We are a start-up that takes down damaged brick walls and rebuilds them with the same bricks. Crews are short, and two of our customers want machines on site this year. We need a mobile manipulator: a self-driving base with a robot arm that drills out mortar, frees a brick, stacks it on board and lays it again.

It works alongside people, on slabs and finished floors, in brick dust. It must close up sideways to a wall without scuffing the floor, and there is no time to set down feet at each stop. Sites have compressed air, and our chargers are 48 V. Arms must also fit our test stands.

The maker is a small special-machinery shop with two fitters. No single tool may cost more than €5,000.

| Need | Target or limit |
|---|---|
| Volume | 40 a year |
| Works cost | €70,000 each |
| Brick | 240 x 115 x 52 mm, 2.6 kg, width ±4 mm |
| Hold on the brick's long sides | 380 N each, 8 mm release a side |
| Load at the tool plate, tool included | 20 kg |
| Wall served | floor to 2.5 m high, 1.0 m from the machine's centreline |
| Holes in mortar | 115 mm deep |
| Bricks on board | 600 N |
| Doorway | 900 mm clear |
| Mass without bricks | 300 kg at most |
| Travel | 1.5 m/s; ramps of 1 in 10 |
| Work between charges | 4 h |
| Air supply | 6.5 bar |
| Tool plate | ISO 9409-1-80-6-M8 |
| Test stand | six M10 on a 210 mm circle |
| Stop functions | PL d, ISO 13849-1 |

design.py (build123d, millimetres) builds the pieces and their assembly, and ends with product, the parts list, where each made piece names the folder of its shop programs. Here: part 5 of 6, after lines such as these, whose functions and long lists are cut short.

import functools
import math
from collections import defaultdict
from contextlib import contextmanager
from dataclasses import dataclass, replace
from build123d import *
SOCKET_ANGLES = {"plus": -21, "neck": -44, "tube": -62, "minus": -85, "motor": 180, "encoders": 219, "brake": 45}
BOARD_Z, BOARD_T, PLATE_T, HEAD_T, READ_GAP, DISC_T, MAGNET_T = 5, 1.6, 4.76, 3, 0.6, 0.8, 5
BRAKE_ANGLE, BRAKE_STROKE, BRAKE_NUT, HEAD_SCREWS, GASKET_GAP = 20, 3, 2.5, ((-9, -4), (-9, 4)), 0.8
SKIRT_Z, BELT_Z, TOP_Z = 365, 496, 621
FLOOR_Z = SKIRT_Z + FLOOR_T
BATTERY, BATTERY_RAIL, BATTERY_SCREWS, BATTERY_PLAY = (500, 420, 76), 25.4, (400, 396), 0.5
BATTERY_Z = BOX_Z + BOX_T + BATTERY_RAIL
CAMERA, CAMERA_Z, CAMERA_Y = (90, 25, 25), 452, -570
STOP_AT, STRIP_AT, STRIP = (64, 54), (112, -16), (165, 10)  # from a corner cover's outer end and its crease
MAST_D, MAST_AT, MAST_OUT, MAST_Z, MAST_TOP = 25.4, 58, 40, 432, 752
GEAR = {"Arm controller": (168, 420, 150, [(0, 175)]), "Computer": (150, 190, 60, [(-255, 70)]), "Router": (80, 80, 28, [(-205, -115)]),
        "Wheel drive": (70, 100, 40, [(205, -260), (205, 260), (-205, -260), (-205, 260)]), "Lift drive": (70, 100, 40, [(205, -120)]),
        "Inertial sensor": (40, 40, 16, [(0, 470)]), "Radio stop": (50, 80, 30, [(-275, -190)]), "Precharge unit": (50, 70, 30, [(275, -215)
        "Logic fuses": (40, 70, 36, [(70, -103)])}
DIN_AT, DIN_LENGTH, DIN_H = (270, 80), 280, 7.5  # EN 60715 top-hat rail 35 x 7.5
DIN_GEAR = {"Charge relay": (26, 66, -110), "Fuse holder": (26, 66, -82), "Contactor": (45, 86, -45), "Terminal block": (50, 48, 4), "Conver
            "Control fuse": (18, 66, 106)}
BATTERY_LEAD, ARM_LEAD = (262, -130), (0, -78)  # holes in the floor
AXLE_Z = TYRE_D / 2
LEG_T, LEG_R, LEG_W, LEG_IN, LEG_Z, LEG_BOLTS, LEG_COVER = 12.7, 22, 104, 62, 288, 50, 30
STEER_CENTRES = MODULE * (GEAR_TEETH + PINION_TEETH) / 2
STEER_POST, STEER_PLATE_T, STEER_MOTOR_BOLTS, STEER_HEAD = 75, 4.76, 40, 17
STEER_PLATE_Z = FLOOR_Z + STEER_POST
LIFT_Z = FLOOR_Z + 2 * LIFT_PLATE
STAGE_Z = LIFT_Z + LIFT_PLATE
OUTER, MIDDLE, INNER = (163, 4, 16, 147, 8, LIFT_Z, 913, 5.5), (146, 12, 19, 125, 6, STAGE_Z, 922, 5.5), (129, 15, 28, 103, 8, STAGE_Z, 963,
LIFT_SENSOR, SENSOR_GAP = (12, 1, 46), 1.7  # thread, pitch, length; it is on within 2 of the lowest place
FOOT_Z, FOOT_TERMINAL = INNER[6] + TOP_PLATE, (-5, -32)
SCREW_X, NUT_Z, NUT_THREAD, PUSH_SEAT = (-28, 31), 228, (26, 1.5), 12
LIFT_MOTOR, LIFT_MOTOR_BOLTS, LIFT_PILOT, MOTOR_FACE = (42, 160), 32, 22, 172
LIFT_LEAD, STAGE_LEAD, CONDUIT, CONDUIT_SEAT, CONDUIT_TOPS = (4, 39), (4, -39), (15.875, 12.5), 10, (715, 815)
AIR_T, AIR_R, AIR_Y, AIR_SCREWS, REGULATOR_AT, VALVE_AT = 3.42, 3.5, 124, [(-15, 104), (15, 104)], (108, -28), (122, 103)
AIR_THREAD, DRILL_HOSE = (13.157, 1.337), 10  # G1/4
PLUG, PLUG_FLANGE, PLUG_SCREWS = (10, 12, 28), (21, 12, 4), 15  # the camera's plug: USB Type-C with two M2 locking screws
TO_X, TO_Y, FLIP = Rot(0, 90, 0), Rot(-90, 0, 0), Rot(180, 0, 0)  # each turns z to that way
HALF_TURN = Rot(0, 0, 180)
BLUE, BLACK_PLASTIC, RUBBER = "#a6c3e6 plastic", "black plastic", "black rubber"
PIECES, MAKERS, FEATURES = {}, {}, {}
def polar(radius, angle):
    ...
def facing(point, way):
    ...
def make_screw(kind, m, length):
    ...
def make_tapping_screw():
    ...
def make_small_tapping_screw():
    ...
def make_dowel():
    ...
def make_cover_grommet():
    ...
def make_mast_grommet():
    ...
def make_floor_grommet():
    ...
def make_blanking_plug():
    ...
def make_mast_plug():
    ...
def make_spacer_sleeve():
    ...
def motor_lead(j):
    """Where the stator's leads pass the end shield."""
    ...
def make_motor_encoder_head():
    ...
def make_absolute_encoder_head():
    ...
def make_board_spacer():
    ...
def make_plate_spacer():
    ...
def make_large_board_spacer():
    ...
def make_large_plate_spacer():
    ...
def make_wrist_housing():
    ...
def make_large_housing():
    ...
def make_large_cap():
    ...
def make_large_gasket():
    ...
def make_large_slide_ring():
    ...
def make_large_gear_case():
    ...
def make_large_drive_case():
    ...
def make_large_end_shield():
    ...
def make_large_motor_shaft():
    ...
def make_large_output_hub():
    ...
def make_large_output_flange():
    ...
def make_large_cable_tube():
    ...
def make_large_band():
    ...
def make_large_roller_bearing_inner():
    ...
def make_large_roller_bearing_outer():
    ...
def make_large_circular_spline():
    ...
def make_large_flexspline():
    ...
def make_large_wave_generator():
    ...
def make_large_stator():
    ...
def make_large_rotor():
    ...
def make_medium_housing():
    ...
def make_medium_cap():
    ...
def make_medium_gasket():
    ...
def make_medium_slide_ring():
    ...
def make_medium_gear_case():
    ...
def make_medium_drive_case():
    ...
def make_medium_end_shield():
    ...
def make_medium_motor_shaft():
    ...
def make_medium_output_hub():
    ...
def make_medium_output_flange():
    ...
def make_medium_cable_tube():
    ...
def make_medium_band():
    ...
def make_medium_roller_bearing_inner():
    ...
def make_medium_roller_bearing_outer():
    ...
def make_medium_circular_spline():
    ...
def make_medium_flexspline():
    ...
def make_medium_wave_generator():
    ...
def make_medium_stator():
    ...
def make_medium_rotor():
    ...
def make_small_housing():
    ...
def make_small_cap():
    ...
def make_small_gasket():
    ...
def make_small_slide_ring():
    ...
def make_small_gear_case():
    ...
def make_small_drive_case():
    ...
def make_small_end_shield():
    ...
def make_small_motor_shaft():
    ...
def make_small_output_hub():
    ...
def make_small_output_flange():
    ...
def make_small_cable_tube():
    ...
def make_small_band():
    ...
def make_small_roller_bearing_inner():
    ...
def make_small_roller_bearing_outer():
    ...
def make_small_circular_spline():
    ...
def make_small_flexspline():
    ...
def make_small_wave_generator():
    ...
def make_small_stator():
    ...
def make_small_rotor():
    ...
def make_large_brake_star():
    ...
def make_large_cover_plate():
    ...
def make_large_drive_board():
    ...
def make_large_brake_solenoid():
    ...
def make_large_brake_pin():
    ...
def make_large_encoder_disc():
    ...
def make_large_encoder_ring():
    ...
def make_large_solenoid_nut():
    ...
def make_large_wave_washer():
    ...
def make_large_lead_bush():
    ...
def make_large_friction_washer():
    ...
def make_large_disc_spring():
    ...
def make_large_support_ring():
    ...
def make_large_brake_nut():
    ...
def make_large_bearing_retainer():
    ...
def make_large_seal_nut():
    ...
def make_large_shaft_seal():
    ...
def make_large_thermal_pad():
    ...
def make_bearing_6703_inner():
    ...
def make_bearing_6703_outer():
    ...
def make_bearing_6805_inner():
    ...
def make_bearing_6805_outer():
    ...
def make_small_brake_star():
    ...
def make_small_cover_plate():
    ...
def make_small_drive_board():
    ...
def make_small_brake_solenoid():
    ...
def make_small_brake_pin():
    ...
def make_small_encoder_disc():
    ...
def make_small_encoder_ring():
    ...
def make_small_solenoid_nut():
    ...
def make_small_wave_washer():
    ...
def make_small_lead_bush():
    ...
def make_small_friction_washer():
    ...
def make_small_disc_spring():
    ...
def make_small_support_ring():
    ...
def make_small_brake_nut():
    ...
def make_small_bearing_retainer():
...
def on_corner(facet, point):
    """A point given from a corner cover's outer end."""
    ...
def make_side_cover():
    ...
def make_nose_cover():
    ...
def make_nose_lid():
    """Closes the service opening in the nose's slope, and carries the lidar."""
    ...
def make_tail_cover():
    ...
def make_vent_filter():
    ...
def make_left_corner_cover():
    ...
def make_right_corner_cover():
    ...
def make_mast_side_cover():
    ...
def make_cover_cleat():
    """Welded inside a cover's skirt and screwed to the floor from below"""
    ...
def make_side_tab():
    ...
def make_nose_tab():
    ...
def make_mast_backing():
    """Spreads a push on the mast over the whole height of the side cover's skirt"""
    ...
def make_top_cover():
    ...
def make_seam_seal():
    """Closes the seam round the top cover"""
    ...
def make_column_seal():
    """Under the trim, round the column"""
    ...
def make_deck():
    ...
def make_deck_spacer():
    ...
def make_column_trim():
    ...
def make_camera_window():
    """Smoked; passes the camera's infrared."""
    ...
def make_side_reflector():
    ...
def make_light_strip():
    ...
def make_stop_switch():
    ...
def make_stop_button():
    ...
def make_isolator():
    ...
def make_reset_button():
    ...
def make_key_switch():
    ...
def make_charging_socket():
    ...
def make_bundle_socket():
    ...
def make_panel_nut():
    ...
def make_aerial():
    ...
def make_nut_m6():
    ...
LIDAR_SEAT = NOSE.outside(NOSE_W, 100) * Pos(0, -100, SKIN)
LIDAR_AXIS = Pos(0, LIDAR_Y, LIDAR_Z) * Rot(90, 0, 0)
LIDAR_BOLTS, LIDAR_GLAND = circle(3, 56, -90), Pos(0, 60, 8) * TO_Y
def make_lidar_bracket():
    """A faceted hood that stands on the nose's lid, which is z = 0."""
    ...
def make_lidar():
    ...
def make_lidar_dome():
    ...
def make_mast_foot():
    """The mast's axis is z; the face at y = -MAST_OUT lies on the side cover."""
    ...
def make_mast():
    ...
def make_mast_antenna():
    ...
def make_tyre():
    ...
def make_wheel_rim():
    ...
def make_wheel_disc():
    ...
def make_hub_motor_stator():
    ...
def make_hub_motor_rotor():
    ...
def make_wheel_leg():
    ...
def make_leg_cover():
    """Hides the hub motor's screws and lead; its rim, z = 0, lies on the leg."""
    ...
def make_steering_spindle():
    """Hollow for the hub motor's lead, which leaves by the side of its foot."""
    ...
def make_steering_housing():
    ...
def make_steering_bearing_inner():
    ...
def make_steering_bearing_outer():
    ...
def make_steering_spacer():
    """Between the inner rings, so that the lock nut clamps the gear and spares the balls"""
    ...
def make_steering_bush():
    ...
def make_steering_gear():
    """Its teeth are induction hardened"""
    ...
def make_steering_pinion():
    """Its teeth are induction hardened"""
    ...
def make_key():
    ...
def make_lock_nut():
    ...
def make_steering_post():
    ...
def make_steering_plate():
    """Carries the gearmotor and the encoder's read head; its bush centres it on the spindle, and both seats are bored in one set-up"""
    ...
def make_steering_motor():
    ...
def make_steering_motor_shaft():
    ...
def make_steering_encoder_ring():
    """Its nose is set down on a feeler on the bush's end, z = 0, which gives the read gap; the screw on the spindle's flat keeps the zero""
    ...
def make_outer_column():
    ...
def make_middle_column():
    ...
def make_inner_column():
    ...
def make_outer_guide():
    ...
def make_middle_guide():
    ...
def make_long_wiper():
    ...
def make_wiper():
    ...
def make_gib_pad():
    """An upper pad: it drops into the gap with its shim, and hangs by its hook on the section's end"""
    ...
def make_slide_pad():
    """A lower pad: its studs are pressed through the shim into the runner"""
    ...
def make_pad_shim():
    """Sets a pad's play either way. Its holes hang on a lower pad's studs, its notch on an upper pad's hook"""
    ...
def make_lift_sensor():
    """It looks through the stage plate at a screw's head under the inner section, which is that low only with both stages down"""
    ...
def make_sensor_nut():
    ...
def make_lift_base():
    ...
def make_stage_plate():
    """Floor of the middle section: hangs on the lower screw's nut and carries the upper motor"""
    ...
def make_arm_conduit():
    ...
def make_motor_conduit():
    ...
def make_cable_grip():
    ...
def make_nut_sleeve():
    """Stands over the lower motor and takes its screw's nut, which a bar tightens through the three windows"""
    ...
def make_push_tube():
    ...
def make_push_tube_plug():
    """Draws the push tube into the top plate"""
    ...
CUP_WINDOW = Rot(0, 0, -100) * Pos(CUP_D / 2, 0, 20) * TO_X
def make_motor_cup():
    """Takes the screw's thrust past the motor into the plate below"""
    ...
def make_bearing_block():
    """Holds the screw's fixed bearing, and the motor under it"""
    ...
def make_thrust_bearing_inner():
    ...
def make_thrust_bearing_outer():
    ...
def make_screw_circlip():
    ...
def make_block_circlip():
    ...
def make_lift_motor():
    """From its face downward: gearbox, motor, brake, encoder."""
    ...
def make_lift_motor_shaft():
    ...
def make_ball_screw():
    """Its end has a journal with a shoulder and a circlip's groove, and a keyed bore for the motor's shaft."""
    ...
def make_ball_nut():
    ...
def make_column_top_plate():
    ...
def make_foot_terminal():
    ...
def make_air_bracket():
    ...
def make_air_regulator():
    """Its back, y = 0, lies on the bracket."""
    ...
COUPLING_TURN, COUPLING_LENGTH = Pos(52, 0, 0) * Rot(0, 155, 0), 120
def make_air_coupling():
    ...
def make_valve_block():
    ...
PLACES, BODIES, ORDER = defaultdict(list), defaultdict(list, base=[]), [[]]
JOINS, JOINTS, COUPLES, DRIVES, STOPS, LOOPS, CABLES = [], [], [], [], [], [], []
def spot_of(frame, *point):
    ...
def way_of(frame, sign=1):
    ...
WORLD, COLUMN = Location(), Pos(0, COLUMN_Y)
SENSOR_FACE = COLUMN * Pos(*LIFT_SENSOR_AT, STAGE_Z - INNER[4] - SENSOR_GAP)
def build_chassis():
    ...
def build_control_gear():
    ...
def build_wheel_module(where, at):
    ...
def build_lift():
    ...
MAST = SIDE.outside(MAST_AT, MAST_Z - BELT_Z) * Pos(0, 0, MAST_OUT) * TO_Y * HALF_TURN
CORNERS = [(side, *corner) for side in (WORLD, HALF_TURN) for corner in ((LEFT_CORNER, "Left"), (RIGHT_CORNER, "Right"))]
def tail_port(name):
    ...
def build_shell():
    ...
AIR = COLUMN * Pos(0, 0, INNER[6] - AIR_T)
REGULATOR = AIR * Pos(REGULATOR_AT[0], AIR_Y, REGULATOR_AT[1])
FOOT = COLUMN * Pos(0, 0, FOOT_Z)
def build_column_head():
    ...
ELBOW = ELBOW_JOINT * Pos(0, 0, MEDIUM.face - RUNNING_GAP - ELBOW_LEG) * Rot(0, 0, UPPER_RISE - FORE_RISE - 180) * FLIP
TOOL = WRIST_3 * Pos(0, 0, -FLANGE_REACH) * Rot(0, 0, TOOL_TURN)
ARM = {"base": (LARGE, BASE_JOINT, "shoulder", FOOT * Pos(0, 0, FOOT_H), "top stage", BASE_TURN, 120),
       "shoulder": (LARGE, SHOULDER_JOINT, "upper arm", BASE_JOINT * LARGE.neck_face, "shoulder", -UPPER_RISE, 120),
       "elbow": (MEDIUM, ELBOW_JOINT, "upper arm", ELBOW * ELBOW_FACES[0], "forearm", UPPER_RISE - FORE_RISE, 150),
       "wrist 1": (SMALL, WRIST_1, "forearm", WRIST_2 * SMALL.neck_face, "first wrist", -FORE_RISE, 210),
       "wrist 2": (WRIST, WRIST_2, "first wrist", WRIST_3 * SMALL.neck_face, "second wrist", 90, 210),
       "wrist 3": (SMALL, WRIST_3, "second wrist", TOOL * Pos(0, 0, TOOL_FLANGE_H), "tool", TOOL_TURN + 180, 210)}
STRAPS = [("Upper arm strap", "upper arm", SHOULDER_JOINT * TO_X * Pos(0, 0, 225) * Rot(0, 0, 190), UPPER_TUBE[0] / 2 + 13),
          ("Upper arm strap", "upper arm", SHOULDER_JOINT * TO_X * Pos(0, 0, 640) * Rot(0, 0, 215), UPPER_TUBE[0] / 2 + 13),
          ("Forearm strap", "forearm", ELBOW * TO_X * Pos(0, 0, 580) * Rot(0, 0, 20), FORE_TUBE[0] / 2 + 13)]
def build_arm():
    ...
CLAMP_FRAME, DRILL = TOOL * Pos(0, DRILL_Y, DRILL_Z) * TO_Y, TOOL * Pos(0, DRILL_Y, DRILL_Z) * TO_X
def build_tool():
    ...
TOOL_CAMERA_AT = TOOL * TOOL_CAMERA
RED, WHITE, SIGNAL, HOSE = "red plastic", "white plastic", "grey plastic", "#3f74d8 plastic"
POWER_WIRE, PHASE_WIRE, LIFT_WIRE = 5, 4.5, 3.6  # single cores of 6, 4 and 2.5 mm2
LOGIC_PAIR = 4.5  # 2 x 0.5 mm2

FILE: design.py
def cable(d, finish, *legs, beside=(0, 0), bend=0, loose=False):
    """A cable round corner points; each leg is (body, frame, points...). beside: distance and angle from its longest run. A loose one curves all the way."""
    bodies, points = zip(*[(body, Vector(spot_of(frame, *point))) for body, frame, *some in legs for point in some])
    ways, lengths = zip(*[((b - a).normalized(), (b - a).length) for a, b in zip(points, points[1:])])
    turns = [a.get_angle(b) for a, b in zip(ways, ways[1:])]
    backs = [0, *[(bend or 3.4 * d + beside[0]) * math.tan(math.radians(angle / 2)) + 0.1 for angle in turns], 0]
    longest = lengths.index(max(lengths))
    side = Plane((0, 0, 0), z_dir=ways[longest]).from_local_coords(polar(*beside))
    for k in range(longest, 0, -1):
        if turns[k - 1] > 0.01:
            side = side.rotate(Axis((0, 0, 0), ways[k].cross(ways[k - 1])), turns[k - 1])
    marks = [(bodies[0], points[0] + side, ways[0])]
    for k, angle in enumerate(turns, 1):
        for run, sign in ((k - 1, -1), (k, 1)):
            back = lengths[run] / 2 if loose else backs[k] * min(1, lengths[run] / (backs[run] + backs[run + 1]))
            if sign > 0 and angle > 0.01:
                side = side.rotate(Axis((0, 0, 0), ways[k - 1].cross(ways[k])), angle)
            marks.append((bodies[k], points[k] + ways[run] * (sign * back) + side, ways[run]))
    marks.append((bodies[-1], points[-1] + side, ways[-1]))
    marks = [mark for mark, after in zip(marks, [*marks[1:], None]) if not after or (after[1] - mark[1]).length > 0.5]
    CABLES.append({"d": d, "finish": finish, "through": [[body, [round(v, 2) for v in at], [round(v, 4) for v in way]] for body, at, way in marks]})


def reverse(legs):
    return [(body, frame, *points[::-1]) for body, frame, *points in legs[::-1]]


def socket(r, name, z=BOARD_Z + BOARD_T, aside=0):
    return (*polar(r.sockets, SOCKET_ANGLES[name] + aside), z)


def tube_way(name, pole):
    """From a joint's board over the cover plate and out through the cable tube."""
    j, at, fixed, _, output = ARM[name][:5]
    apex, start = j.rear.tube_end + j.d / 20 + 3, functools.partial(socket, j.rear, pole or "tube", aside=-3.5 * bool(pole))
    x, y, _ = start()
    return [(fixed, at * Pos(0, 0, j.shield_top), start(), start(j.rear.plate_top + 4), (0.42 * x, 0.42 * y, apex), (0, 0, apex)), (output, at, (0, 0, j.web_z - 2))]


def neck_way(name, pole):
    """From a joint's board into the middle of its neck."""
    j, at, fixed = ARM[name][:3]
    start = functools.partial(socket, j.rear, pole or "neck", aside=3.5 * bool(pole))
    return [(fixed, at * Pos(0, 0, j.shield_top), start(), start(j.rear.plate_top + 2)), (fixed, at, (0.76 * j.neck, 0, 0))]


def wire_joint(name):
    j, at, fixed = ARM[name][:3]
    r, top, wire, solenoid = j.rear, at * Pos(0, 0, j.shield_top), j.rear.phases[0], j.rear.plate_top + 6
    apex = r.nut_z + 4 * wire + 0.6
    for k, finish in enumerate((RED, RUBBER, WHITE)):
        cable(wire, finish, (fixed, top, (*motor_lead(j), j.can_top - 3 - j.shield_top), (*motor_lead(j), apex), socket(r, "motor", apex), socket(r, "motor")), beside=(0.6 * wire, 120 * k))
    centre = Vector(*polar(r.pin[1], BRAKE_ANGLE), solenoid)
    cable(1.5, RUBBER, (fixed, top, centre + (Vector(socket(r, "brake", solenoid)) - centre).normalized() * (r.solenoid[0] / 2), socket(r, "brake", solenoid), socket(r, "brake")))
    for z, aside in ((r.plate_z - HEAD_T / 2, -3), (r.plate_top + HEAD_T / 2, 3)):
        cable(1.5, SIGNAL, (fixed, top, (-r.head - 6, -7, z), socket(r, "encoders", z, aside), socket(r, "encoders", aside=aside)))


def tool_way(name, z):
    """Up from a terminal of the tool board."""
    return "tool", TOOL, (*TOOL_TERMINALS[name], TOOL_FLOOR + BOARD_Z + BOARD_T), (*TOOL_TERMINALS[name], z)


def wire_arm():
    """A power pair, 4 mm2 to the elbow and 2.5 mm2 beyond it, and a twisted bus pair, from board to board. Each joint has two tails: their ring lugs
    and small bus plugs pass the cable tube one by one, and their keyed 60 A plugs meet the next joint's in the neck.
    A braided sleeve keeps them from chafing where they twist"""
    x, y = FOOT_TERMINAL
    for k, (pole, finish) in enumerate((("plus", RED), ("minus", RUBBER), (None, WHITE))):
        tube, neck = [{name: way(name, pole) for name in ARM} for way in (tube_way, neck_way)]
        hops = [[("top stage", FOOT, (x, y, 22), (x, y, 42), (0, 0, 70))] + reverse(tube["base"]),
                neck["base"] + reverse(tube["shoulder"]),
                neck["shoulder"] + reverse(neck["elbow"]),
                tube["elbow"] + [("forearm", ELBOW, (0, 0, -30), (30, 0, 0))] + reverse(neck["wrist 1"]),
                tube["wrist 1"] + reverse(neck["wrist 2"]),
                tube["wrist 2"] + reverse(neck["wrist 3"]),
                tube["wrist 3"] + [("tool", TOOL, (0, 0, 52))] + reverse([tool_way(pole or "neck", 34)])]
        for legs, d in zip(hops, (3.4, 3.4, 3.4, 2.7, 2.7, 2.7, 2.7)):
            cable(d, finish, *legs, beside=(0.6 * d, 120 * k))
    cable(3, SIGNAL, tool_way("socket", 34), ("tool", TOOL * TOOL_SOCKET, (0, 0, -7)))
    cable(4, RUBBER, ("tool", TOOL * TOOL_SOCKET, (0, 0, 4), (0, 0, 24), (52, 0, 24), (52, 0, 0)))
    for name in ARM:
        wire_joint(name)
    cable(2.5, SIGNAL, ("top stage", FOOT, (x - 12, y, 22), (x - 12, y, 60)), ("top stage", FOOT * LIGHT_LEAD, (0, 0, -30), (0, 0, 0.1)))
    cable(4, RUBBER, ("top stage", FOOT, (x + 20, y, 11), (x + 60, y, 11)), ("top stage", FOOT * VALVE_LEAD, (0, 0, -50), (0, 0, 10)), ("top stage", AIR, (VALVE_AT[0] - 22, VALVE_AT[1] - 9, 30)))


def gear_socket(name, along=0, k=0):
    x, y = GEAR[name][3][k]
    return Pos(x, y + along, FLOOR_Z + GEAR[name][2] + 8)


def terminal(name, across, along=0):
    """On the top of a rail unit, or on one of its shoulders."""
    _, height, y = DIN_GEAR[name]
    return Pos(DIN_AT[0] + across, DIN_AT[1] + y + along, FLOOR_Z + height * (1 if abs(across) < 24 else 0.7))


def plugged(at, d, z):
    """A lead's first points: up to the level z from a socket that looks up, straight out from any other."""
    return [spot_of(at), (at.position.X, at.position.Y, z) if way_of(at)[2] > 0.99 else spot_of(at, 0, 0, 5 * d)]


def lead(d, finish, z, start, *way, beside=(0, 0)):
    """A lead inside the body, at the level z, from a socket past (x, y) points to a socket"""
    cable(d, finish, ("base", WORLD, *plugged(start, d, z), *[(*point, z)[:3] for point in way[:-1]], *plugged(way[-1], d, z)[::-1]), beside=beside)


def supply(d, z, *way, angle=0):
    """Both poles of a branch, side by side."""
    for finish, side in ((RED, angle), (RUBBER, angle + 180)):
        lead(d, finish, z, *way, beside=(d / 2 + 0.1, side))


def behind(port, across=0):
    return port * Pos(across, 0, -34) * FLIP


def wire_supply():
    for finish, aside, z, end in ((RED, -4.5, 470, terminal("Fuse holder", -33)), (RUBBER, 4.5, 445, terminal("Terminal block", -34, -16))):
        cells = facing((BATTERY[0] / 2 - 12, BATTERY_LEAD[1] + aside, BATTERY_Z + BATTERY[2] / 2), (1, 0, 0))
        x, y, _ = bend = spot_of(cells, 0, 0, 30)
        cable(7, finish, ("base", WORLD, spot_of(cells), bend, (x, y, z), (232, -88, z), *plugged(end, 7, z)[::-1]))
    lead(7, RED, 530, terminal("Fuse holder", 33), (320, 90), (310, 240), (150, 330), (65, 470), behind(tail_port("isolator"), 5))
    lead(7, RED, 515, behind(tail_port("isolator"), -5), (75, 470), (150, 330), (310, 240), (322, 130), terminal("Contactor", 34, -8))
    lead(7, RED, 465, terminal("Contactor", -34, -4), terminal("Terminal block", -34, 4))
    supply(POWER_WIRE, 485, terminal("Terminal block", -15, -18), (165, 10), (165, -190), gear_socket("Wheel drive", 33, 0))
    supply(POWER_WIRE, 455, terminal("Terminal block", -35, 17), (202, 135), gear_socket("Wheel drive", -33, 1))
    supply(POWER_WIRE, 500, terminal("Terminal block", 0, -18), (150, 0), (110, -150), (-130, -150), gear_socket("Wheel drive", 33, 2))
    supply(POWER_WIRE, 568, terminal("Terminal block", -14, 17), gear_socket("Wheel drive", -33, 3))
    supply(LIFT_WIRE, 512, terminal("Terminal block", 14, -18), gear_socket("Lift drive", 34))
    supply(POWER_WIRE, 577, terminal("Terminal block", -8), gear_socket("Arm controller", -91))
    lead(7, RED, 545, terminal("Contactor", 30, 14), terminal("Control fuse", 30))
    lead(4, RED, 510, terminal("Control fuse", 10), terminal("Converter", 10, 10))
    lead(4, RED, 520, terminal("Control fuse", 2), (296, -60), gear_socket("Precharge unit", 20))
    lead(4, RED, 474, gear_socket("Precharge unit", 8), (318, -150), (318, 20), terminal("Terminal block", 38, -16))
    lead(4, RUBBER, 470, terminal("Terminal block", 38), terminal("Converter", 38, 8))
    supply(POWER_WIRE, 542, behind(tail_port("charger")), (10, 500), (130, 380), (130, 30), terminal("Charge relay", 4))
    supply(POWER_WIRE, 452, Pos(0, CHARGE_SCREWS[0][1], SKIRT_Z) * Rot(0, 10, 0), (60, -581, 410), (112, -480), (112, -150), (200, -50), terminal("Charge relay", -33))
    lead(5, RED, 462, terminal("Charge relay", 20, -6), terminal("Fuse holder", -4, 6))
    lead(5, RUBBER, 484, terminal("Charge relay", 38), terminal("Terminal block", 28, -8))
    lead(4, RUBBER, 552, terminal("Converter", 0, -6), gear_socket("Computer", 55))
    lead(4, RUBBER, 536, terminal("Converter", -14, -14), (-150, -100), gear_socket("Router", 24))
    lead(3, RUBBER, 586, terminal("Converter", -22, -6), (-150, -30), gear_socket("Radio stop", 8))
    lead(3, RUBBER, 470, terminal("Converter", -33), terminal("Safety relay", -33))


def wire_logic():
    """24 V that stays on through a safety stop."""
    fuse = functools.partial(gear_socket, "Logic fuses")
    supply(LIFT_WIRE, 528, terminal("Converter", -18, 12), (150, 143), (100, -40), fuse(24))
    lead(LOGIC_PAIR, RUBBER, 548, fuse(16), (20, -40), gear_socket("Arm controller", -130))
    lead(LOGIC_PAIR, RUBBER, 444, fuse(9), (145, -50), (145, 225), gear_socket("Wheel drive", 1, 1))
    lead(LOGIC_PAIR, RUBBER, 446, fuse(2), (-140, -101), (-140, 225), gear_socket("Wheel drive", -2, 3))
    lead(LOGIC_PAIR, RUBBER, 465, fuse(-5), (97, -100), (97, 440), (150, 510), behind(tail_port("bundle"), -6))
    lead(LOGIC_PAIR, RUBBER, 438, fuse(-12), gear_socket("Lift drive", -24))
    lead(LOGIC_PAIR, RUBBER, 432, fuse(-19), (-60, -130), (-130, -220, 438), gear_socket("Wheel drive", 2, 2))
    lead(LOGIC_PAIR, RUBBER, 466, fuse(-25), gear_socket("Wheel drive", 2, 0))


def wire_signals():
    stops = [behind(side * facet.outside(*on_corner(facet, STOP_AT))) for side, facet, _ in CORNERS]
    into, out = [[stop * Pos(across, 0) for stop in stops] for across in (-4, 4)]
    lead(3, SIGNAL, 495, terminal("Safety relay", 20), terminal("Contactor", 20))
    lead(3, SIGNAL, 562, terminal("Safety relay", 16, 7), (300, -60), gear_socket("Precharge unit", -16))
    lead(3, SIGNAL, 548, terminal("Safety relay", -14), gear_socket("Arm controller", 25))
    lead(4, SIGNAL, 500, terminal("Safety relay", 30, 5), (300, 380), into[3])
    lead(4, SIGNAL, 505, out[3], (265, 402), (-265, 402), into[2])
    lead(4, SIGNAL, 500, out[2], (-320, 360), (-320, -100), gear_socket("Radio stop", 24))
    lead(4, SIGNAL, 500, gear_socket("Radio stop", -24), (-320, -290), (-320, -360), into[1])
    for port, z, across in (("reset", 584, -4), ("key", 590, -20)):
        lead(3, SIGNAL, z, behind(tail_port(port)), (-20, 380, z - 60), (120, 250), terminal("Safety relay", across, 7))
    lead(4, SIGNAL, 505, out[1], (-265, -402), (265, -402), into[0])
    lead(4, SIGNAL, 490, out[0], (332, -360), (332, 130), terminal("Safety relay", 38, -5))
    # CAN, the drives' STO and the release of their safe speed in one cable
    lead(4, SIGNAL, 462, gear_socket("Computer", -70), (-240, -200), gear_socket("Wheel drive", 22, 2))
    lead(4, SIGNAL, 440, gear_socket("Wheel drive", 12, 2), (-120, -165), (120, -165), gear_socket("Wheel drive", 12, 0))
    lead(4, SIGNAL, 440, gear_socket("Wheel drive", 22, 0), (235, -200), gear_socket("Lift drive", -34))
    lead(4, SIGNAL, 436, gear_socket("Lift drive", 20), (165, -50), (165, 200), gear_socket("Wheel drive", -22, 1))
    lead(4, SIGNAL, 556, gear_socket("Wheel drive", -12, 1), gear_socket("Wheel drive", -12, 3))
    lead(3, SIGNAL, 480, terminal("Safety relay", -38, 6), gear_socket("Wheel drive", -4, 1))
    lead(4, SIGNAL, 470, gear_socket("Computer", -58), gear_socket("Router", 8))
    lead(4, SIGNAL, 558, gear_socket("Computer", 30), gear_socket("Arm controller", -70))
    lead(3, SIGNAL, 460, gear_socket("Computer", 71), (-100, 190), (-100, 430), gear_socket("Inertial sensor"))
    lead(4, SIGNAL, 470, gear_socket("Computer", 63), (-110, 185), (-110, 500), (110, 520), behind(tail_port("bundle")))
    lead(3.5, SIGNAL, 478, facing((-CAMERA[0] / 2, CAMERA_Y - 12, CAMERA_Z), (-1, 0, 0)), (-105, -480), (-105, -60), gear_socket("Computer", -40))
    aerials = [HALF_TURN * NOSE.outside(*at) * Pos(0, 0, -9) * FLIP for at in AERIALS]
    lead(3, RUBBER, 520, aerials[0], (-235, 380, 560), (-170, 200), (-170, -60), gear_socket("Router", -20))
    lead(3, RUBBER, 576, aerials[1], (-160, 400, 562), (-190, 200), (-230, -120), gear_socket("Radio stop", -8))
    cable(5, RUBBER, ("base", LIDAR_AXIS * LIDAR_GLAND, (0, 0, 0), (0, 0, 18), (0, 100, 18)), ("base", LIDAR_SEAT * Pos(*LIDAR_LEAD), (0, 0, 14), (0, 0, -26)),
          ("base", WORLD, (-115, -380, 540), (-115, -40, 510), *plugged(gear_socket("Computer", -24), 5, 510)[::-1]))
    inlet = SIDE.outside(*MAST_LEAD)
    cable(3, RUBBER, ("base", MAST, (0, 0, MAST_TOP - MAST_Z)), ("base", inlet, (0, 0, MAST_OUT), (0, 0, -21), (0, 60, -21)),
          ("base", WORLD, (330, 505, 478), (190, 545, 478), (-120, 520, 478), (-120, 175, 478), *plugged(gear_socket("Computer", 44), 3, 478)[::-1]))


def wire_corner(where, at):
    x, y = (math.copysign(1, v) for v in spot_of(at)[:2])
    k = GEAR["Wheel drive"][3].index((205 * x, 260 * y))
    to_drive, out = lambda slot: gear_socket("Wheel drive", y * slot, k), LEG_Z + LEG_T + 12
    for n, finish in enumerate((RED, RUBBER, WHITE, SIGNAL)):  # three phases, and a screened cable for brake and encoder
        cable(PHASE_WIRE, finish, (f"{where} leg", at, (-LEG_IN, 0, AXLE_Z), (-90, 0, AXLE_Z), (-90, 0, out), (0, 0, out)), ("base", at, (0, 0, 480)),
              ("base", WORLD, (275 * x, 390 * y, 480), *plugged(to_drive(34), PHASE_WIRE, 480)[::-1]), beside=(0.72 * PHASE_WIRE, 45 + 90 * n), bend=17)
    lead(5, RUBBER, 554, facing(spot_of(at, -STEER_CENTRES, -20 * x * y, 554), (0, -y, 0)), to_drive(23))
    lead(2.5, SIGNAL, 452, facing(spot_of(at, STEER_HEAD + 6, -7 * x * y, STEER_PLATE_Z + STEER_PLATE_T + 1.7), (0, -y, 0)), (300 * x, 385 * y), (235 * x, 310 * y), to_drive(16))
    side, facet, _ = next(corner for corner in CORNERS if all(v * w > 0 for v, w in zip(spot_of(corner[0] * corner[1].frame), (x, y))))
    lead(3, SIGNAL, 484, side * facet.outside(*on_corner(facet, STRIP_AT)) * FLIP, (172 * x, 505 * y), (172 * x, 310 * y), to_drive(6))


def coiled(bodies, at, start, end, turns, angle):
    """Legs of a cable that is coiled round an upright line in the column."""
    count = round(6 * turns) + 1
    return [(bodies[k * len(bodies) // count], COLUMN * Pos(*at), (*polar(18, angle + 60 * k), start + (end - start) * k / (count - 1))) for k in range(count)]


def wire_lift():
    """The leads pass under the floor and up two fixed conduits; their coiled lengths stand taut in the free channels before and behind the screws"""
    (x, y), (arm_top, motor_top) = LIFT_LEAD, CONDUIT_TOPS

    def from_drive(start, d, z, aside, under=342):
        hole = (ARM_LEAD[0] + aside[0], ARM_LEAD[1] + aside[1])
        return "base", WORLD, *plugged(start, d, z), (*hole, z), (*hole, under)
    cable(5, RUBBER, from_drive(gear_socket("Lift drive", 4), 5, 460, (-8, -6)), ("base", COLUMN, (x - 8, y + 2, 342), (x - 8, y + 2, 375), (SCREW_X[0], 0, 375), (SCREW_X[0], 0, LIFT_Z + MOTOR_FACE - LIFT_MOTOR[1])))
    cable(5, RUBBER, from_drive(gear_socket("Lift drive", -12), 5, 470, (9, -3)), ("base", COLUMN, (x + 9, y, 342), (x + 9, y, 375)),
          ("base", COLUMN * Pos(*STAGE_LEAD), (0, 0, 375), (0, 0, motor_top + 18), (33, 0, motor_top + 18), (33, 0, motor_top - 14)),
          *coiled(("base", "middle stage"), STAGE_LEAD, motor_top - 26, STAGE_Z + 22, 8.5, 90), ("middle stage", COLUMN * Pos(SCREW_X[1], 0, STAGE_Z) * CUP_WINDOW, (0, 0, 20), (0, 0, -5)), bend=15.5)
    (u, v, tail), hole = spot_of(SENSOR_FACE, 0, 0, -LIFT_SENSOR[2]), (ARM_LEAD[0] + 10.5, ARM_LEAD[1] + 6)
    cable(3.5, SIGNAL, ("base", WORLD, (u, v, tail), (u, v, 340), (u, hole[1], 340), (*hole, 340), (*hole, 428), (60, -48, 428), (120, -48, 428), (190, 120, 428),
                        (200, 158, 490), *plugged(terminal("Safety relay", -28, -6), 3.5, 490)[::-1]))
    for k, (d, finish) in enumerate(((4, RED), (4, RUBBER), (5, SIGNAL))):
        u, v = polar(2.7, 120 * k)
        end = (FOOT_TERMINAL[0] + 12 + u, FOOT_TERMINAL[1] - v)
        cable(d, finish, from_drive(gear_socket("Arm controller", -160 + v) * Pos(u, 0), d, 575 + v, (u, 6 - v), 342 - v), ("base", COLUMN, (x + u, y + v, 342 - v), (x + u, y + v, arm_top + 8)),
              ("base", COLUMN * Pos(x, y), (*polar(15, 120 * k - 30), arm_top + 28)), *coiled(("base", "middle stage", "top stage"), LIFT_LEAD, arm_top + 38, INNER[6] - 38, 65 / 6, 120 * k + 30),
              ("top stage", COLUMN * Pos(x, y), (*polar(15, 120 * k + 30), INNER[6] - 28), (u, v, INNER[6] - 8)),
              ("top stage", FOOT, (x + u, y + v, 50 + v), (*end, 50 + v), (*end, 22)), bend=15.5)

def lay_hoses():
    """Three air hoses and the camera's active cable, wrapped as one bundle from the deck to the tool."""
    eyes = [(body, frame, (eye, 0, -34), (eye, 0, 34)) for _, body, frame, eye in STRAPS]
    start, end = facing((190, -90, 650), (-1, 0.5, 0)), facing((-90, -1090, 862), (0.5, -0.4, -0.75))
    cable(20, RUBBER, ("base", start, (0, 0, 0), (0, 0, -110)),
          ("base", WORLD, (385, -215, 620), (400, -90, 455), (420, 160, 410), (430, 300, 440), (432, 280, 520), (425, -20, 625)),
          ("top stage", WORLD, (405, -266, 750), (392, -430, 880)), ("shoulder", WORLD, (375, -471, 1088)), ("upper arm", WORLD, (345, -470, 1260)), eyes[0],
          ("upper arm", WORLD, (258, -650, 1525)), eyes[1], ("upper arm", WORLD, (180, -935, 1630), (140, -945, 1490), (110, -845, 1362)),
          ("forearm", WORLD, (105, -700, 1245), (70, -715, 1150), (30, -865, 1190), (-20, -980, 1225)), eyes[2],
          ("forearm", WORLD, (-105, -1040, 1090), (-100, -975, 1075), (-150, -950, 1000)), ("second wrist", WORLD, (-155, -1025, 930)), ("tool", end, (0, 0, -50), (0, 0, 0)), loose=True)
    for k, (d, u, v) in enumerate(((6, 4, -3), (6, 4, 3), (DRILL_HOSE, -3.5, 0))):
        port = (VALVE_AT[0] + 23, VALVE_AT[1] + 9 * (k - 1), AIR_T + 8)
        cable(d, HOSE, ("top stage", AIR, port, (port[0] + 60, port[1], port[2] + 2), (port[0] + 66, port[1] + 60, -25)), ("top stage", WORLD, (126 + 14 * k, -80, 860)),
              ("middle stage", WORLD, (105 + 18 * k, -200, 770)),
              ("base", WORLD, (200 + 14 * k, -260, 690), (235 + 14 * k, -170, 675), (120, -126 - 14 * k, 680), (-45 - 14 * k, -95 - 10 * k, 655), (-40 - 14 * k, -5 + 14 * k, 645),
               (86, -20 + 14 * k, 650)),  # the loop on the deck pays out as the lift rises
              ("base", start, (u, v, 50), (u, v, 0)), loose=True)
        inlet = [TOOL * spot * Pos(0, 0, 5) for spot in port_spots()] + [DRILL * Pos(0, 0, -88) * FLIP]
        cable(d, HOSE, ("tool", end, (u, v, 0), (u, v, 30)), ("tool", inlet[k], (0, 0, 25 + 8 * d), (0, 0, 0)), loose=True)
    cable(4, RUBBER, ("tool", end, (0, -6.5, 0), (0, -6.5, 30)), ("tool", TOOL_CAMERA_AT * CAMERA_PORT, (0, 0, PLUG[2] + 36), (0, 0, PLUG[2])), loose=True)
    cable(4, RUBBER, ("base", start, (0, -6.5, 0), (0, -6.5, 40)), ("base", WORLD, (150, 40, 641), (150, 360, 641), (148, 440, 636), (140, 650, 500)),
          ("base", tail_port("bundle"), (0, 0, 65), (0, 0, 12)), loose=True)
    cable(DRILL_HOSE, HOSE, ("top stage", REGULATOR, (-20, -20, 0), (-62, -20, -8), (-62, 50, -8), (14, 50, 38), (14, -6, 38)))
    cable(12, HOSE, ("top stage", REGULATOR * Pos(20, -20, 0) * COUPLING_TURN, (0, 0, COUPLING_LENGTH), (0, 0, COUPLING_LENGTH + 60)), ("middle stage", WORLD, (200, -190, 715)),
          ("base", WORLD, (120, -110, 700), (190, 10, 650), (275, 130, 645), (330, 320, 660), (430, 360, 600), (458, 365, 480), (445, 330, 340), (465, 370, 110), (475, 420, 6), (430, 700, 6)), loose=True)


def lay_cables():
    wire_supply()
    wire_logic()
    wire_signals()
    for where, at in MODULES.items():
        wire_corner(where, at)
    wire_lift()
    wire_arm()
    lay_hoses()


def build():
    build_chassis()
    for where, at in MODULES.items():
        build_wheel_module(where, at)
    build_lift()
    build_control_gear()
    build_shell()
    build_column_head()
    build_arm()
    build_tool()
    lay_cables()


def plumb(shoulder, elbow):
    return {"shoulder": shoulder, "elbow": elbow, "wrist 1": shoulder + elbow}

def listed_pieces():
    """Each piece's entry, with the threads of those that the shop's lists don't know."""
    for name in PLACES:
        entry = dict(PIECES[name])
        if "grams" in entry and "threads" not in entry or "folder" in entry:
            features = FEATURES[MAKERS[name]()]
            threads = features.get("studs", []) + [{"male": False, "d": h.tap, "pitch": h.pitch, "from": spot_of(h.spot), "to": spot_of(h.spot, 0, 0, -h.thread_length)}
                                                   for h in features.get("holes", []) if h.tap]
            entry.update({"threads": threads} if threads else {})
        yield name, entry


if __name__ == "__main__":
    build()
    assembly = Compound(children=[
        *[at * make_chassis_plate() for at in PLACES["Chassis plate"]],  # Chassis plate
        *[at * make_column_seat() for at in PLACES["Column seat"]],  # Column seat
        *[at * make_battery_tray() for at in PLACES["Battery tray"]],  # Battery tray
        *[at * make_long_rail() for at in PLACES["Long rail"]],  # Long rail
        *[at * make_outrigger() for at in PLACES["Outrigger"]],  # Outrigger
        *[at * make_corner_rib() for at in PLACES["Corner rib"]],  # Corner rib
        *[at * make_battery_frame() for at in PLACES["Battery frame"]],  # Battery frame
        *[at * make_floor_grommet() for at in PLACES["Floor grommet"]],  # Floor grommet
        *[at * make_battery_rail() for at in PLACES["Battery rail"]],  # Battery rail
        *[at * make_battery_stop() for at in PLACES["Battery stop"]],  # Battery stop
        *[at * make_battery() for at in PLACES["Battery"]],  # Battery
        *[at * make_battery_door() for at in PLACES["Battery door"]],  # Battery door
        *[at * make_steering_housing() for at in PLACES["Steering housing"]],  # Steering housing
        *[at * make_steering_bearing_outer() for at in PLACES["Steering bearing outer"]],  # Steering bearing outer
        *[at * make_steering_bearing_inner() for at in PLACES["Steering bearing inner"]],  # Steering bearing inner
        *[at * make_steering_spindle() for at in PLACES["Steering spindle"]],  # Steering spindle
        *[at * make_steering_spacer() for at in PLACES["Steering spacer"]],  # Steering spacer
        *[at * make_key() for at in PLACES["Key"]],  # Key
        *[at * make_steering_gear() for at in PLACES["Steering gear"]],  # Steering gear
        *[at * make_lock_nut() for at in PLACES["Lock nut"]],  # Lock nut
        *[at * make_wheel_leg() for at in PLACES["Wheel leg"]],  # Wheel leg
        *[at * make_hub_motor_stator() for at in PLACES["Hub motor stator"]],  # Hub motor stator
        *[at * make_hub_motor_rotor() for at in PLACES["Hub motor rotor"]],  # Hub motor rotor
        *[at * make_leg_cover() for at in PLACES["Leg cover"]],  # Leg cover
        *[at * make_wheel_rim() for at in PLACES["Wheel rim"]],  # Wheel rim
        *[at * make_wheel_disc() for at in PLACES["Wheel disc"]],  # Wheel disc
        *[at * make_tyre() for at in PLACES["Tyre"]],  # Tyre
        *[at * make_steering_post() for at in PLACES["Steering post"]],  # Steering post
        *[at * make_steering_plate() for at in PLACES["Steering plate"]],  # Steering plate
        *[at * make_steering_bush() for at in PLACES["Steering bush"]],  # Steering bush
        *[at * make_steering_motor() for at in PLACES["Steering motor"]],  # Steering motor
        *[at * make_steering_motor_shaft() for at in PLACES["Steering motor shaft"]],  # Steering motor shaft
        *[at * make_steering_pinion() for at in PLACES["Steering pinion"]],  # Steering pinion
        *[at * make_absolute_encoder_head() for at in PLACES["Absolute encoder head"]],  # Absolute encoder head
        *[at * make_steering_encoder_ring() for at in PLACES["Steering encoder ring"]],  # Steering encoder ring
        *[at * make_lift_base() for at in PLACES["Lift base"]],  # Lift base
        *[at * make_lift_sensor() for at in PLACES["Lift sensor"]],  # Lift sensor
        *[at * make_sensor_nut() for at in PLACES["Sensor nut"]],  # Sensor nut
        *[at * make_arm_conduit() for at in PLACES["Arm conduit"]],  # Arm conduit
        *[at * make_cable_grip() for at in PLACES["Cable grip"]],  # Cable grip
        *[at * make_motor_conduit() for at in PLACES["Motor conduit"]],  # Motor conduit
        *[at * make_outer_column() for at in PLACES["Outer column"]],  # Outer column
        *[at * make_stage_plate() for at in PLACES["Stage plate"]],  # Stage plate
        *[at * make_nut_sleeve() for at in PLACES["Nut sleeve"]],  # Nut sleeve
        *[at * make_ball_screw() for at in PLACES["Ball screw"]],  # Ball screw
        *[at * make_ball_nut() for at in PLACES["Ball nut"]],  # Ball nut
        *[at * make_thrust_bearing_outer() for at in PLACES["Thrust bearing outer"]],  # Thrust bearing outer
        *[at * make_thrust_bearing_inner() for at in PLACES["Thrust bearing inner"]],  # Thrust bearing inner
        *[at * make_screw_circlip() for at in PLACES["Screw circlip"]],  # Screw circlip
        *[at * make_bearing_block() for at in PLACES["Bearing block"]],  # Bearing block
        *[at * make_lift_motor() for at in PLACES["Lift motor"]],  # Lift motor
        *[at * make_lift_motor_shaft() for at in PLACES["Lift motor shaft"]],  # Lift motor shaft
        *[at * make_motor_cup() for at in PLACES["Motor cup"]],  # Motor cup
        *[at * make_block_circlip() for at in PLACES["Block circlip"]],  # Block circlip
        *[at * make_push_tube() for at in PLACES["Push tube"]],  # Push tube
        *[at * make_middle_column() for at in PLACES["Middle column"]],  # Middle column
        *[at * make_pad_shim() for at in PLACES["Pad shim"]],  # Pad shim
        *[at * make_slide_pad() for at in PLACES["Slide pad"]],  # Slide pad
        *[at * make_gib_pad() for at in PLACES["Gib pad"]],  # Gib pad
        *[at * make_outer_guide() for at in PLACES["Outer guide"]],  # Outer guide
        *[at * make_long_wiper() for at in PLACES["Long wiper"]],  # Long wiper
        *[at * make_inner_column() for at in PLACES["Inner column"]],  # Inner column
        *[at * make_middle_guide() for at in PLACES["Middle guide"]],  # Middle guide
        *[at * make_wiper() for at in PLACES["Wiper"]],  # Wiper
        *[at * make_arm_controller() for at in PLACES["Arm controller"]],  # Arm controller
        *[at * make_computer() for at in PLACES["Computer"]],  # Computer
        *[at * make_router() for at in PLACES["Router"]],  # Router
        *[at * make_wheel_drive() for at in PLACES["Wheel drive"]],  # Wheel drive
        *[at * make_lift_drive() for at in PLACES["Lift drive"]],  # Lift drive
        *[at * make_inertial_sensor() for at in PLACES["Inertial sensor"]],  # Inertial sensor
        *[at * make_radio_stop() for at in PLACES["Radio stop"]],  # Radio stop
        *[at * make_precharge_unit() for at in PLACES["Precharge unit"]],  # Precharge unit
        *[at * make_logic_fuses() for at in PLACES["Logic fuses"]],  # Logic fuses
        *[at * make_din_rail() for at in PLACES["DIN rail"]],  # DIN rail
        *[at * make_charge_relay() for at in PLACES["Charge relay"]],  # Charge relay
        *[at * make_fuse_holder() for at in PLACES["Fuse holder"]],  # Fuse holder
        *[at * make_contactor() for at in PLACES["Contactor"]],  # Contactor
        *[at * make_terminal_block() for at in PLACES["Terminal block"]],  # Terminal block
        *[at * make_converter() for at in PLACES["Converter"]],  # Converter
        *[at * make_safety_relay() for at in PLACES["Safety relay"]],  # Safety relay
        *[at * make_control_fuse() for at in PLACES["Control fuse"]],  # Control fuse
        *[at * make_charging_contact() for at in PLACES["Charging contact"]],  # Charging contact
        *[at * make_camera_bracket() for at in PLACES["Camera bracket"]],  # Camera bracket
        *[at * make_depth_camera() for at in PLACES["Depth camera"]],  # Depth camera
        *[at * make_deck_post() for at in PLACES["Deck post"]],  # Deck post
        *[at * make_blanking_plug() for at in PLACES["Blanking plug"]],  # Blanking plug
        *[at * make_top_cover() for at in PLACES["Top cover"]],  # Top cover
        *[at * make_seam_seal() for at in PLACES["Seam seal"]],  # Seam seal
        *[at * make_nose_cover() for at in PLACES["Nose cover"]],  # Nose cover
        *[at * make_cover_cleat() for at in PLACES["Cover cleat"]],  # Cover cleat
        *[at * make_nose_tab() for at in PLACES["Nose tab"]],  # Nose tab
        *[at * make_left_corner_cover() for at in PLACES["Left corner cover"]],  # Left corner cover
        *[at * make_right_corner_cover() for at in PLACES["Right corner cover"]],  # Right corner cover
        *[at * make_stop_switch() for at in PLACES["Stop switch"]],  # Stop switch
        *[at * make_stop_button() for at in PLACES["Stop button"]],  # Stop button
        *[at * make_panel_nut() for at in PLACES["Panel nut"]],  # Panel nut
        *[at * make_light_strip() for at in PLACES["Light strip"]],  # Light strip
        *[at * make_camera_window() for at in PLACES["Camera window"]],  # Camera window
        *[at * make_lidar_bracket() for at in PLACES["Lidar bracket"]],  # Lidar bracket
        *[at * make_lidar() for at in PLACES["Lidar"]],  # Lidar
        *[at * make_lidar_dome() for at in PLACES["Lidar dome"]],  # Lidar dome
        *[at * make_nose_lid() for at in PLACES["Nose lid"]],  # Nose lid
        *[at * make_tapping_screw() for at in PLACES["Tapping screw"]],  # Tapping screw
        *[at * make_cover_grommet() for at in PLACES["Cover grommet"]],  # Cover grommet
        *[at * make_tail_cover() for at in PLACES["Tail cover"]],  # Tail cover
        *[at * make_vent_filter() for at in PLACES["Vent filter"]],  # Vent filter
        *[at * make_isolator() for at in PLACES["Isolator"]],  # Isolator
        *[at * make_charging_socket() for at in PLACES["Charging socket"]],  # Charging socket
        *[at * make_bundle_socket() for at in PLACES["Bundle socket"]],  # Bundle socket
        *[at * make_reset_button() for at in PLACES["Reset button"]],  # Reset button
        *[at * make_key_switch() for at in PLACES["Key switch"]],  # Key switch
        *[at * make_aerial() for at in PLACES["Aerial"]],  # Aerial
        *[at * make_nut_m6() for at in PLACES["Nut M6"]],  # Nut M6
        *[at * make_side_cover() for at in PLACES["Side cover"]],  # Side cover
        *[at * make_side_tab() for at in PLACES["Side tab"]],  # Side tab
        *[at * make_side_reflector() for at in PLACES["Side reflector"]],  # Side reflector
        *[at * make_small_tapping_screw() for at in PLACES["Small tapping screw"]],  # Small tapping screw
        *[at * make_mast_side_cover() for at in PLACES["Mast side cover"]],  # Mast side cover
        *[at * make_mast_backing() for at in PLACES["Mast backing"]],  # Mast backing
        *[at * make_mast_grommet() for at in PLACES["Mast grommet"]],  # Mast grommet
        *[at * make_mast_foot() for at in PLACES["Mast foot"]],  # Mast foot
        *[at * make_mast() for at in PLACES["Mast"]],  # Mast
        *[at * make_mast_plug() for at in PLACES["Mast plug"]],  # Mast plug
        *[at * make_mast_antenna() for at in PLACES["Mast antenna"]],  # Mast antenna
        *[at * make_deck_spacer() for at in PLACES["Deck spacer"]],  # Deck spacer
        *[at * make_deck() for at in PLACES["Deck"]],  # Deck
        *[at * make_column_trim() for at in PLACES["Column trim"]],  # Column trim
        *[at * make_column_seal() for at in PLACES["Column seal"]],  # Column seal
        *[at * make_column_top_plate() for at in PLACES["Column top plate"]],  # Column top plate
        *[at * make_dowel() for at in PLACES["Dowel"]],  # Dowel
        *[at * make_air_bracket() for at in PLACES["Air bracket"]],  # Air bracket
        *[at * make_valve_block() for at in PLACES["Valve block"]],  # Valve block
        *[at * make_air_regulator() for at in PLACES["Air regulator"]],  # Air regulator
        *[at * make_air_coupling() for at in PLACES["Air coupling"]],  # Air coupling
        *[at * make_push_tube_plug() for at in PLACES["Push tube plug"]],  # Push tube plug
        *[at * make_foot_terminal() for at in PLACES["Foot terminal"]],  # Foot terminal
        *[at * make_arm_foot() for at in PLACES["Arm foot"]],  # Arm foot
        *[at * make_light_ring() for at in PLACES["Light ring"]],  # Light ring
        *[at * make_large_roller_bearing_outer() for at in PLACES["Large roller bearing outer"]],  # Large roller bearing outer
        *[at * make_large_roller_bearing_inner() for at in PLACES["Large roller bearing inner"]],  # Large roller bearing inner
        *[at * make_large_output_hub() for at in PLACES["Large output hub"]],  # Large output hub
        *[at * make_large_cable_tube() for at in PLACES["Large cable tube"]],  # Large cable tube
        *[at * make_large_flexspline() for at in PLACES["Large flexspline"]],  # Large flexspline
        *[at * make_large_gear_case() for at in PLACES["Large gear case"]],  # Large gear case
        *[at * make_large_circular_spline() for at in PLACES["Large circular spline"]],  # Large circular spline
        *[at * make_large_drive_case() for at in PLACES["Large drive case"]],  # Large drive case
        *[at * make_bearing_6805_outer() for at in PLACES["Bearing 6805 outer"]],  # Bearing 6805 outer
        *[at * make_bearing_6805_inner() for at in PLACES["Bearing 6805 inner"]],  # Bearing 6805 inner
        *[at * make_large_bearing_retainer() for at in PLACES["Large bearing retainer"]],  # Large bearing retainer
        *[at * make_large_stator() for at in PLACES["Large stator"]],  # Large stator
        *[at * make_large_motor_shaft() for at in PLACES["Large motor shaft"]],  # Large motor shaft
        *[at * make_large_rotor() for at in PLACES["Large rotor"]],  # Large rotor
        *[at * make_large_wave_washer() for at in PLACES["Large wave washer"]],  # Large wave washer
        *[at * make_large_end_shield() for at in PLACES["Large end shield"]],  # Large end shield
        *[at * make_large_lead_bush() for at in PLACES["Large lead bush"]],  # Large lead bush
        *[at * make_large_thermal_pad() for at in PLACES["Large thermal pad"]],  # Large thermal pad
        *[at * make_large_wave_generator() for at in PLACES["Large wave generator"]],  # Large wave generator
        *[at * make_large_seal_nut() for at in PLACES["Large seal nut"]],  # Large seal nut
        *[at * make_large_shaft_seal() for at in PLACES["Large shaft seal"]],  # Large shaft seal
        *[at * make_large_board_spacer() for at in PLACES["Large board spacer"]],  # Large board spacer
        *[at * make_large_drive_board() for at in PLACES["Large drive board"]],  # Large drive board
        *[at * make_large_support_ring() for at in PLACES["Large support ring"]],  # Large support ring
        *[at * make_large_disc_spring() for at in PLACES["Large disc spring"]],  # Large disc spring
        *[at * make_large_friction_washer() for at in PLACES["Large friction washer"]],  # Large friction washer
        *[at * make_large_brake_star() for at in PLACES["Large brake star"]],  # Large brake star
        *[at * make_large_brake_nut() for at in PLACES["Large brake nut"]],  # Large brake nut
        *[at * make_large_encoder_disc() for at in PLACES["Large encoder disc"]],  # Large encoder disc
        *[at * make_large_plate_spacer() for at in PLACES["Large plate spacer"]],  # Large plate spacer
        *[at * make_large_cover_plate() for at in PLACES["Large cover plate"]],  # Large cover plate
        *[at * make_motor_encoder_head() for at in PLACES["Motor encoder head"]],  # Motor encoder head
        *[at * make_large_brake_solenoid() for at in PLACES["Large brake solenoid"]],  # Large brake solenoid
        *[at * make_large_brake_pin() for at in PLACES["Large brake pin"]],  # Large brake pin
        *[at * make_large_solenoid_nut() for at in PLACES["Large solenoid nut"]],  # Large solenoid nut
        *[at * make_bearing_6703_outer() for at in PLACES["Bearing 6703 outer"]],  # Bearing 6703 outer
        *[at * make_bearing_6703_inner() for at in PLACES["Bearing 6703 inner"]],  # Bearing 6703 inner
        *[at * make_large_encoder_ring() for at in PLACES["Large encoder ring"]],  # Large encoder ring
        *[at * make_large_housing() for at in PLACES["Large housing"]],  # Large housing
        *[at * make_large_output_flange() for at in PLACES["Large output flange"]],  # Large output flange
        *[at * make_large_gasket() for at in PLACES["Large gasket"]],  # Large gasket
        *[at * make_large_cap() for at in PLACES["Large cap"]],  # Large cap
        *[at * make_large_slide_ring() for at in PLACES["Large slide ring"]],  # Large slide ring
        *[at * make_large_band() for at in PLACES["Large band"]],  # Large band
        *[at * make_shoulder_flare() for at in PLACES["Shoulder flare"]],  # Shoulder flare
        *[at * make_upper_arm_tube() for at in PLACES["Upper arm tube"]],  # Upper arm tube
        *[at * make_elbow_collar() for at in PLACES["Elbow collar"]],  # Elbow collar
        *[at * make_link_pin() for at in PLACES["Link pin"]],  # Link pin
        *[at * make_medium_roller_bearing_outer() for at in PLACES["Medium roller bearing outer"]],  # Medium roller bearing outer
        *[at * make_medium_roller_bearing_inner() for at in PLACES["Medium roller bearing inner"]],  # Medium roller bearing inner
        *[at * make_medium_output_hub() for at in PLACES["Medium output hub"]],  # Medium output hub
        *[at * make_medium_cable_tube() for at in PLACES["Medium cable tube"]],  # Medium cable tube
        *[at * make_medium_flexspline() for at in PLACES["Medium flexspline"]],  # Medium flexspline
        *[at * make_medium_gear_case() for at in PLACES["Medium gear case"]],  # Medium gear case
        *[at * make_medium_circular_spline() for at in PLACES["Medium circular spline"]],  # Medium circular spline
        *[at * make_medium_drive_case() for at in PLACES["Medium drive case"]],  # Medium drive case
        *[at * make_medium_stator() for at in PLACES["Medium stator"]],  # Medium stator
        *[at * make_medium_motor_shaft() for at in PLACES["Medium motor shaft"]],  # Medium motor shaft
        *[at * make_medium_rotor() for at in PLACES["Medium rotor"]],  # Medium rotor
        *[at * make_medium_end_shield() for at in PLACES["Medium end shield"]],  # Medium end shield
        *[at * make_medium_wave_generator() for at in PLACES["Medium wave generator"]],  # Medium wave generator
        *[at * make_medium_housing() for at in PLACES["Medium housing"]],  # Medium housing
        *[at * make_medium_output_flange() for at in PLACES["Medium output flange"]],  # Medium output flange
        *[at * make_medium_gasket() for at in PLACES["Medium gasket"]],  # Medium gasket
        *[at * make_medium_cap() for at in PLACES["Medium cap"]],  # Medium cap
        *[at * make_medium_slide_ring() for at in PLACES["Medium slide ring"]],  # Medium slide ring
        *[at * make_medium_band() for at in PLACES["Medium band"]],  # Medium band
        *[at * make_elbow() for at in PLACES["Elbow"]],  # Elbow
        *[at * make_forearm_flare() for at in PLACES["Forearm flare"]],  # Forearm flare
        *[at * make_forearm_tube() for at in PLACES["Forearm tube"]],  # Forearm tube
        *[at * make_wrist_collar() for at in PLACES["Wrist collar"]],  # Wrist collar
        *[at * make_small_roller_bearing_outer() for at in PLACES["Small roller bearing outer"]],  # Small roller bearing outer
        *[at * make_small_roller_bearing_inner() for at in PLACES["Small roller bearing inner"]],  # Small roller bearing inner
        *[at * make_small_output_hub() for at in PLACES["Small output hub"]],  # Small output hub
        *[at * make_small_cable_tube() for at in PLACES["Small cable tube"]],  # Small cable tube
        *[at * make_small_flexspline() for at in PLACES["Small flexspline"]],  # Small flexspline
        *[at * make_small_gear_case() for at in PLACES["Small gear case"]],  # Small gear case
        *[at * make_small_circular_spline() for at in PLACES["Small circular spline"]],  # Small circular spline
        *[at * make_small_drive_case() for at in PLACES["Small drive case"]],  # Small drive case
        *[at * make_bearing_6803_outer() for at in PLACES["Bearing 6803 outer"]],  # Bearing 6803 outer
        *[at * make_bearing_6803_inner() for at in PLACES["Bearing 6803 inner"]],  # Bearing 6803 inner
        *[at * make_small_bearing_retainer() for at in PLACES["Small bearing retainer"]],  # Small bearing retainer
        *[at * make_small_stator() for at in PLACES["Small stator"]],  # Small stator
        *[at * make_small_motor_shaft() for at in PLACES["Small motor shaft"]],  # Small motor shaft
        *[at * make_small_rotor() for at in PLACES["Small rotor"]],  # Small rotor
        *[at * make_small_wave_washer() for at in PLACES["Small wave washer"]],  # Small wave washer
        *[at * make_small_end_shield() for at in PLACES["Small end shield"]],  # Small end shield
        *[at * make_small_lead_bush() for at in PLACES["Small lead bush"]],  # Small lead bush
        *[at * make_small_thermal_pad() for at in PLACES["Small thermal pad"]],  # Small thermal pad
        *[at * make_small_wave_generator() for at in PLACES["Small wave generator"]],  # Small wave generator
        *[at * make_small_seal_nut() for at in PLACES["Small seal nut"]],  # Small seal nut
        *[at * make_small_shaft_seal() for at in PLACES["Small shaft seal"]],  # Small shaft seal
        *[at * make_board_spacer() for at in PLACES["Board spacer"]],  # Board spacer
        *[at * make_small_drive_board() for at in PLACES["Small drive board"]],  # Small drive board
        *[at * make_small_support_ring() for at in PLACES["Small support ring"]],  # Small support ring
        *[at * make_small_disc_spring() for at in PLACES["Small disc spring"]],  # Small disc spring
        *[at * make_small_friction_washer() for at in PLACES["Small friction washer"]],  # Small friction washer
        *[at * make_small_brake_star() for at in PLACES["Small brake star"]],  # Small brake star
        *[at * make_small_brake_nut() for at in PLACES["Small brake nut"]],  # Small brake nut
        *[at * make_small_encoder_disc() for at in PLACES["Small encoder disc"]],  # Small encoder disc
        *[at * make_plate_spacer() for at in PLACES["Plate spacer"]],  # Plate spacer
        *[at * make_small_cover_plate() for at in PLACES["Small cover plate"]],  # Small cover plate
        *[at * make_small_brake_solenoid() for at in PLACES["Small brake solenoid"]],  # Small brake solenoid
        *[at * make_small_brake_pin() for at in PLACES["Small brake pin"]],  # Small brake pin
        *[at * make_small_solenoid_nut() for at in PLACES["Small solenoid nut"]],  # Small solenoid nut
        *[at * make_bearing_6701_outer() for at in PLACES["Bearing 6701 outer"]],  # Bearing 6701 outer
        *[at * make_bearing_6701_inner() for at in PLACES["Bearing 6701 inner"]],  # Bearing 6701 inner
        *[at * make_small_encoder_ring() for at in PLACES["Small encoder ring"]],  # Small encoder ring
        *[at * make_small_housing() for at in PLACES["Small housing"]],  # Small housing
        *[at * make_small_output_flange() for at in PLACES["Small output flange"]],  # Small output flange
        *[at * make_small_gasket() for at in PLACES["Small gasket"]],  # Small gasket
        *[at * make_small_cap() for at in PLACES["Small cap"]],  # Small cap
        *[at * make_small_slide_ring() for at in PLACES["Small slide ring"]],  # Small slide ring
        *[at * make_small_band() for at in PLACES["Small band"]],  # Small band
        *[at * make_wrist_housing() for at in PLACES["Wrist housing"]],  # Wrist housing
        *[at * make_tool_flange() for at in PLACES["Tool flange"]],  # Tool flange
        *[at * make_tool_board() for at in PLACES["Tool board"]],  # Tool board
        *[at * make_tool_socket() for at in PLACES["Tool socket"]],  # Tool socket
        *[at * make_upper_arm_strap() for at in PLACES["Upper arm strap"]],  # Upper arm strap
        *[at * make_forearm_strap() for at in PLACES["Forearm strap"]],  # Forearm strap
        *[at * make_force_sensor() for at in PLACES["Force sensor"]],  # Force sensor
        *[at * make_gripper_body() for at in PLACES["Gripper body"]],  # Gripper body
        *[at * make_rod_seal() for at in PLACES["Rod seal"]],  # Rod seal
        *[at * make_piston() for at in PLACES["Piston"]],  # Piston
        *[at * make_piston_ring() for at in PLACES["Piston ring"]],  # Piston ring
        *[at * make_crosshead() for at in PLACES["Crosshead"]],  # Crosshead
        *[at * make_jaw() for at in PLACES["Jaw"]],  # Jaw
        *[at * make_wedge_pin() for at in PLACES["Wedge pin"]],  # Wedge pin
        *[at * make_jaw_keeper() for at in PLACES["Jaw keeper"]],  # Jaw keeper
        *[at * make_tool_adapter() for at in PLACES["Tool adapter"]],  # Tool adapter
        *[at * make_tool_shroud() for at in PLACES["Tool shroud"]],  # Tool shroud
        *[at * make_tool_camera() for at in PLACES["Tool camera"]],  # Tool camera
        *[at * make_camera_plug() for at in PLACES["Camera plug"]],  # Camera plug
        *[at * make_push_fitting() for at in PLACES["Push fitting"]],  # Push fitting
        *[at * make_spacer_sleeve() for at in PLACES["Spacer sleeve"]],  # Spacer sleeve
        *[at * make_drill_saddle() for at in PLACES["Drill saddle"]],  # Drill saddle
        *[at * make_air_drill_motor() for at in PLACES["Air drill motor"]],  # Air drill motor
        *[at * make_air_drill_spindle() for at in PLACES["Air drill spindle"]],  # Air drill spindle
        *[at * make_drill_clamp() for at in PLACES["Drill clamp"]],  # Drill clamp
        *[at * make_chuck() for at in PLACES["Chuck"]],  # Chuck
        *[at * make_masonry_bit() for at in PLACES["Masonry bit"]],  # Masonry bit
        *[at * make_finger() for at in PLACES["Finger"]],  # Finger
        *[at * make_brick() for at in PLACES["Brick"]],  # Brick
        *[at * make_screw("Button screw", 6, 16) for at in PLACES["Button screw M6x16"]],  # Button screw M6x16
        *[at * make_screw("Button screw", 6, 40) for at in PLACES["Button screw M6x40"]],  # Button screw M6x40
        *[at * make_screw("Button screw", 5, 8) for at in PLACES["Button screw M5x8"]],  # Button screw M5x8
        *[at * make_screw("Countersunk screw", 8, 25) for at in PLACES["Countersunk screw M8x25"]],  # Countersunk screw M8x25
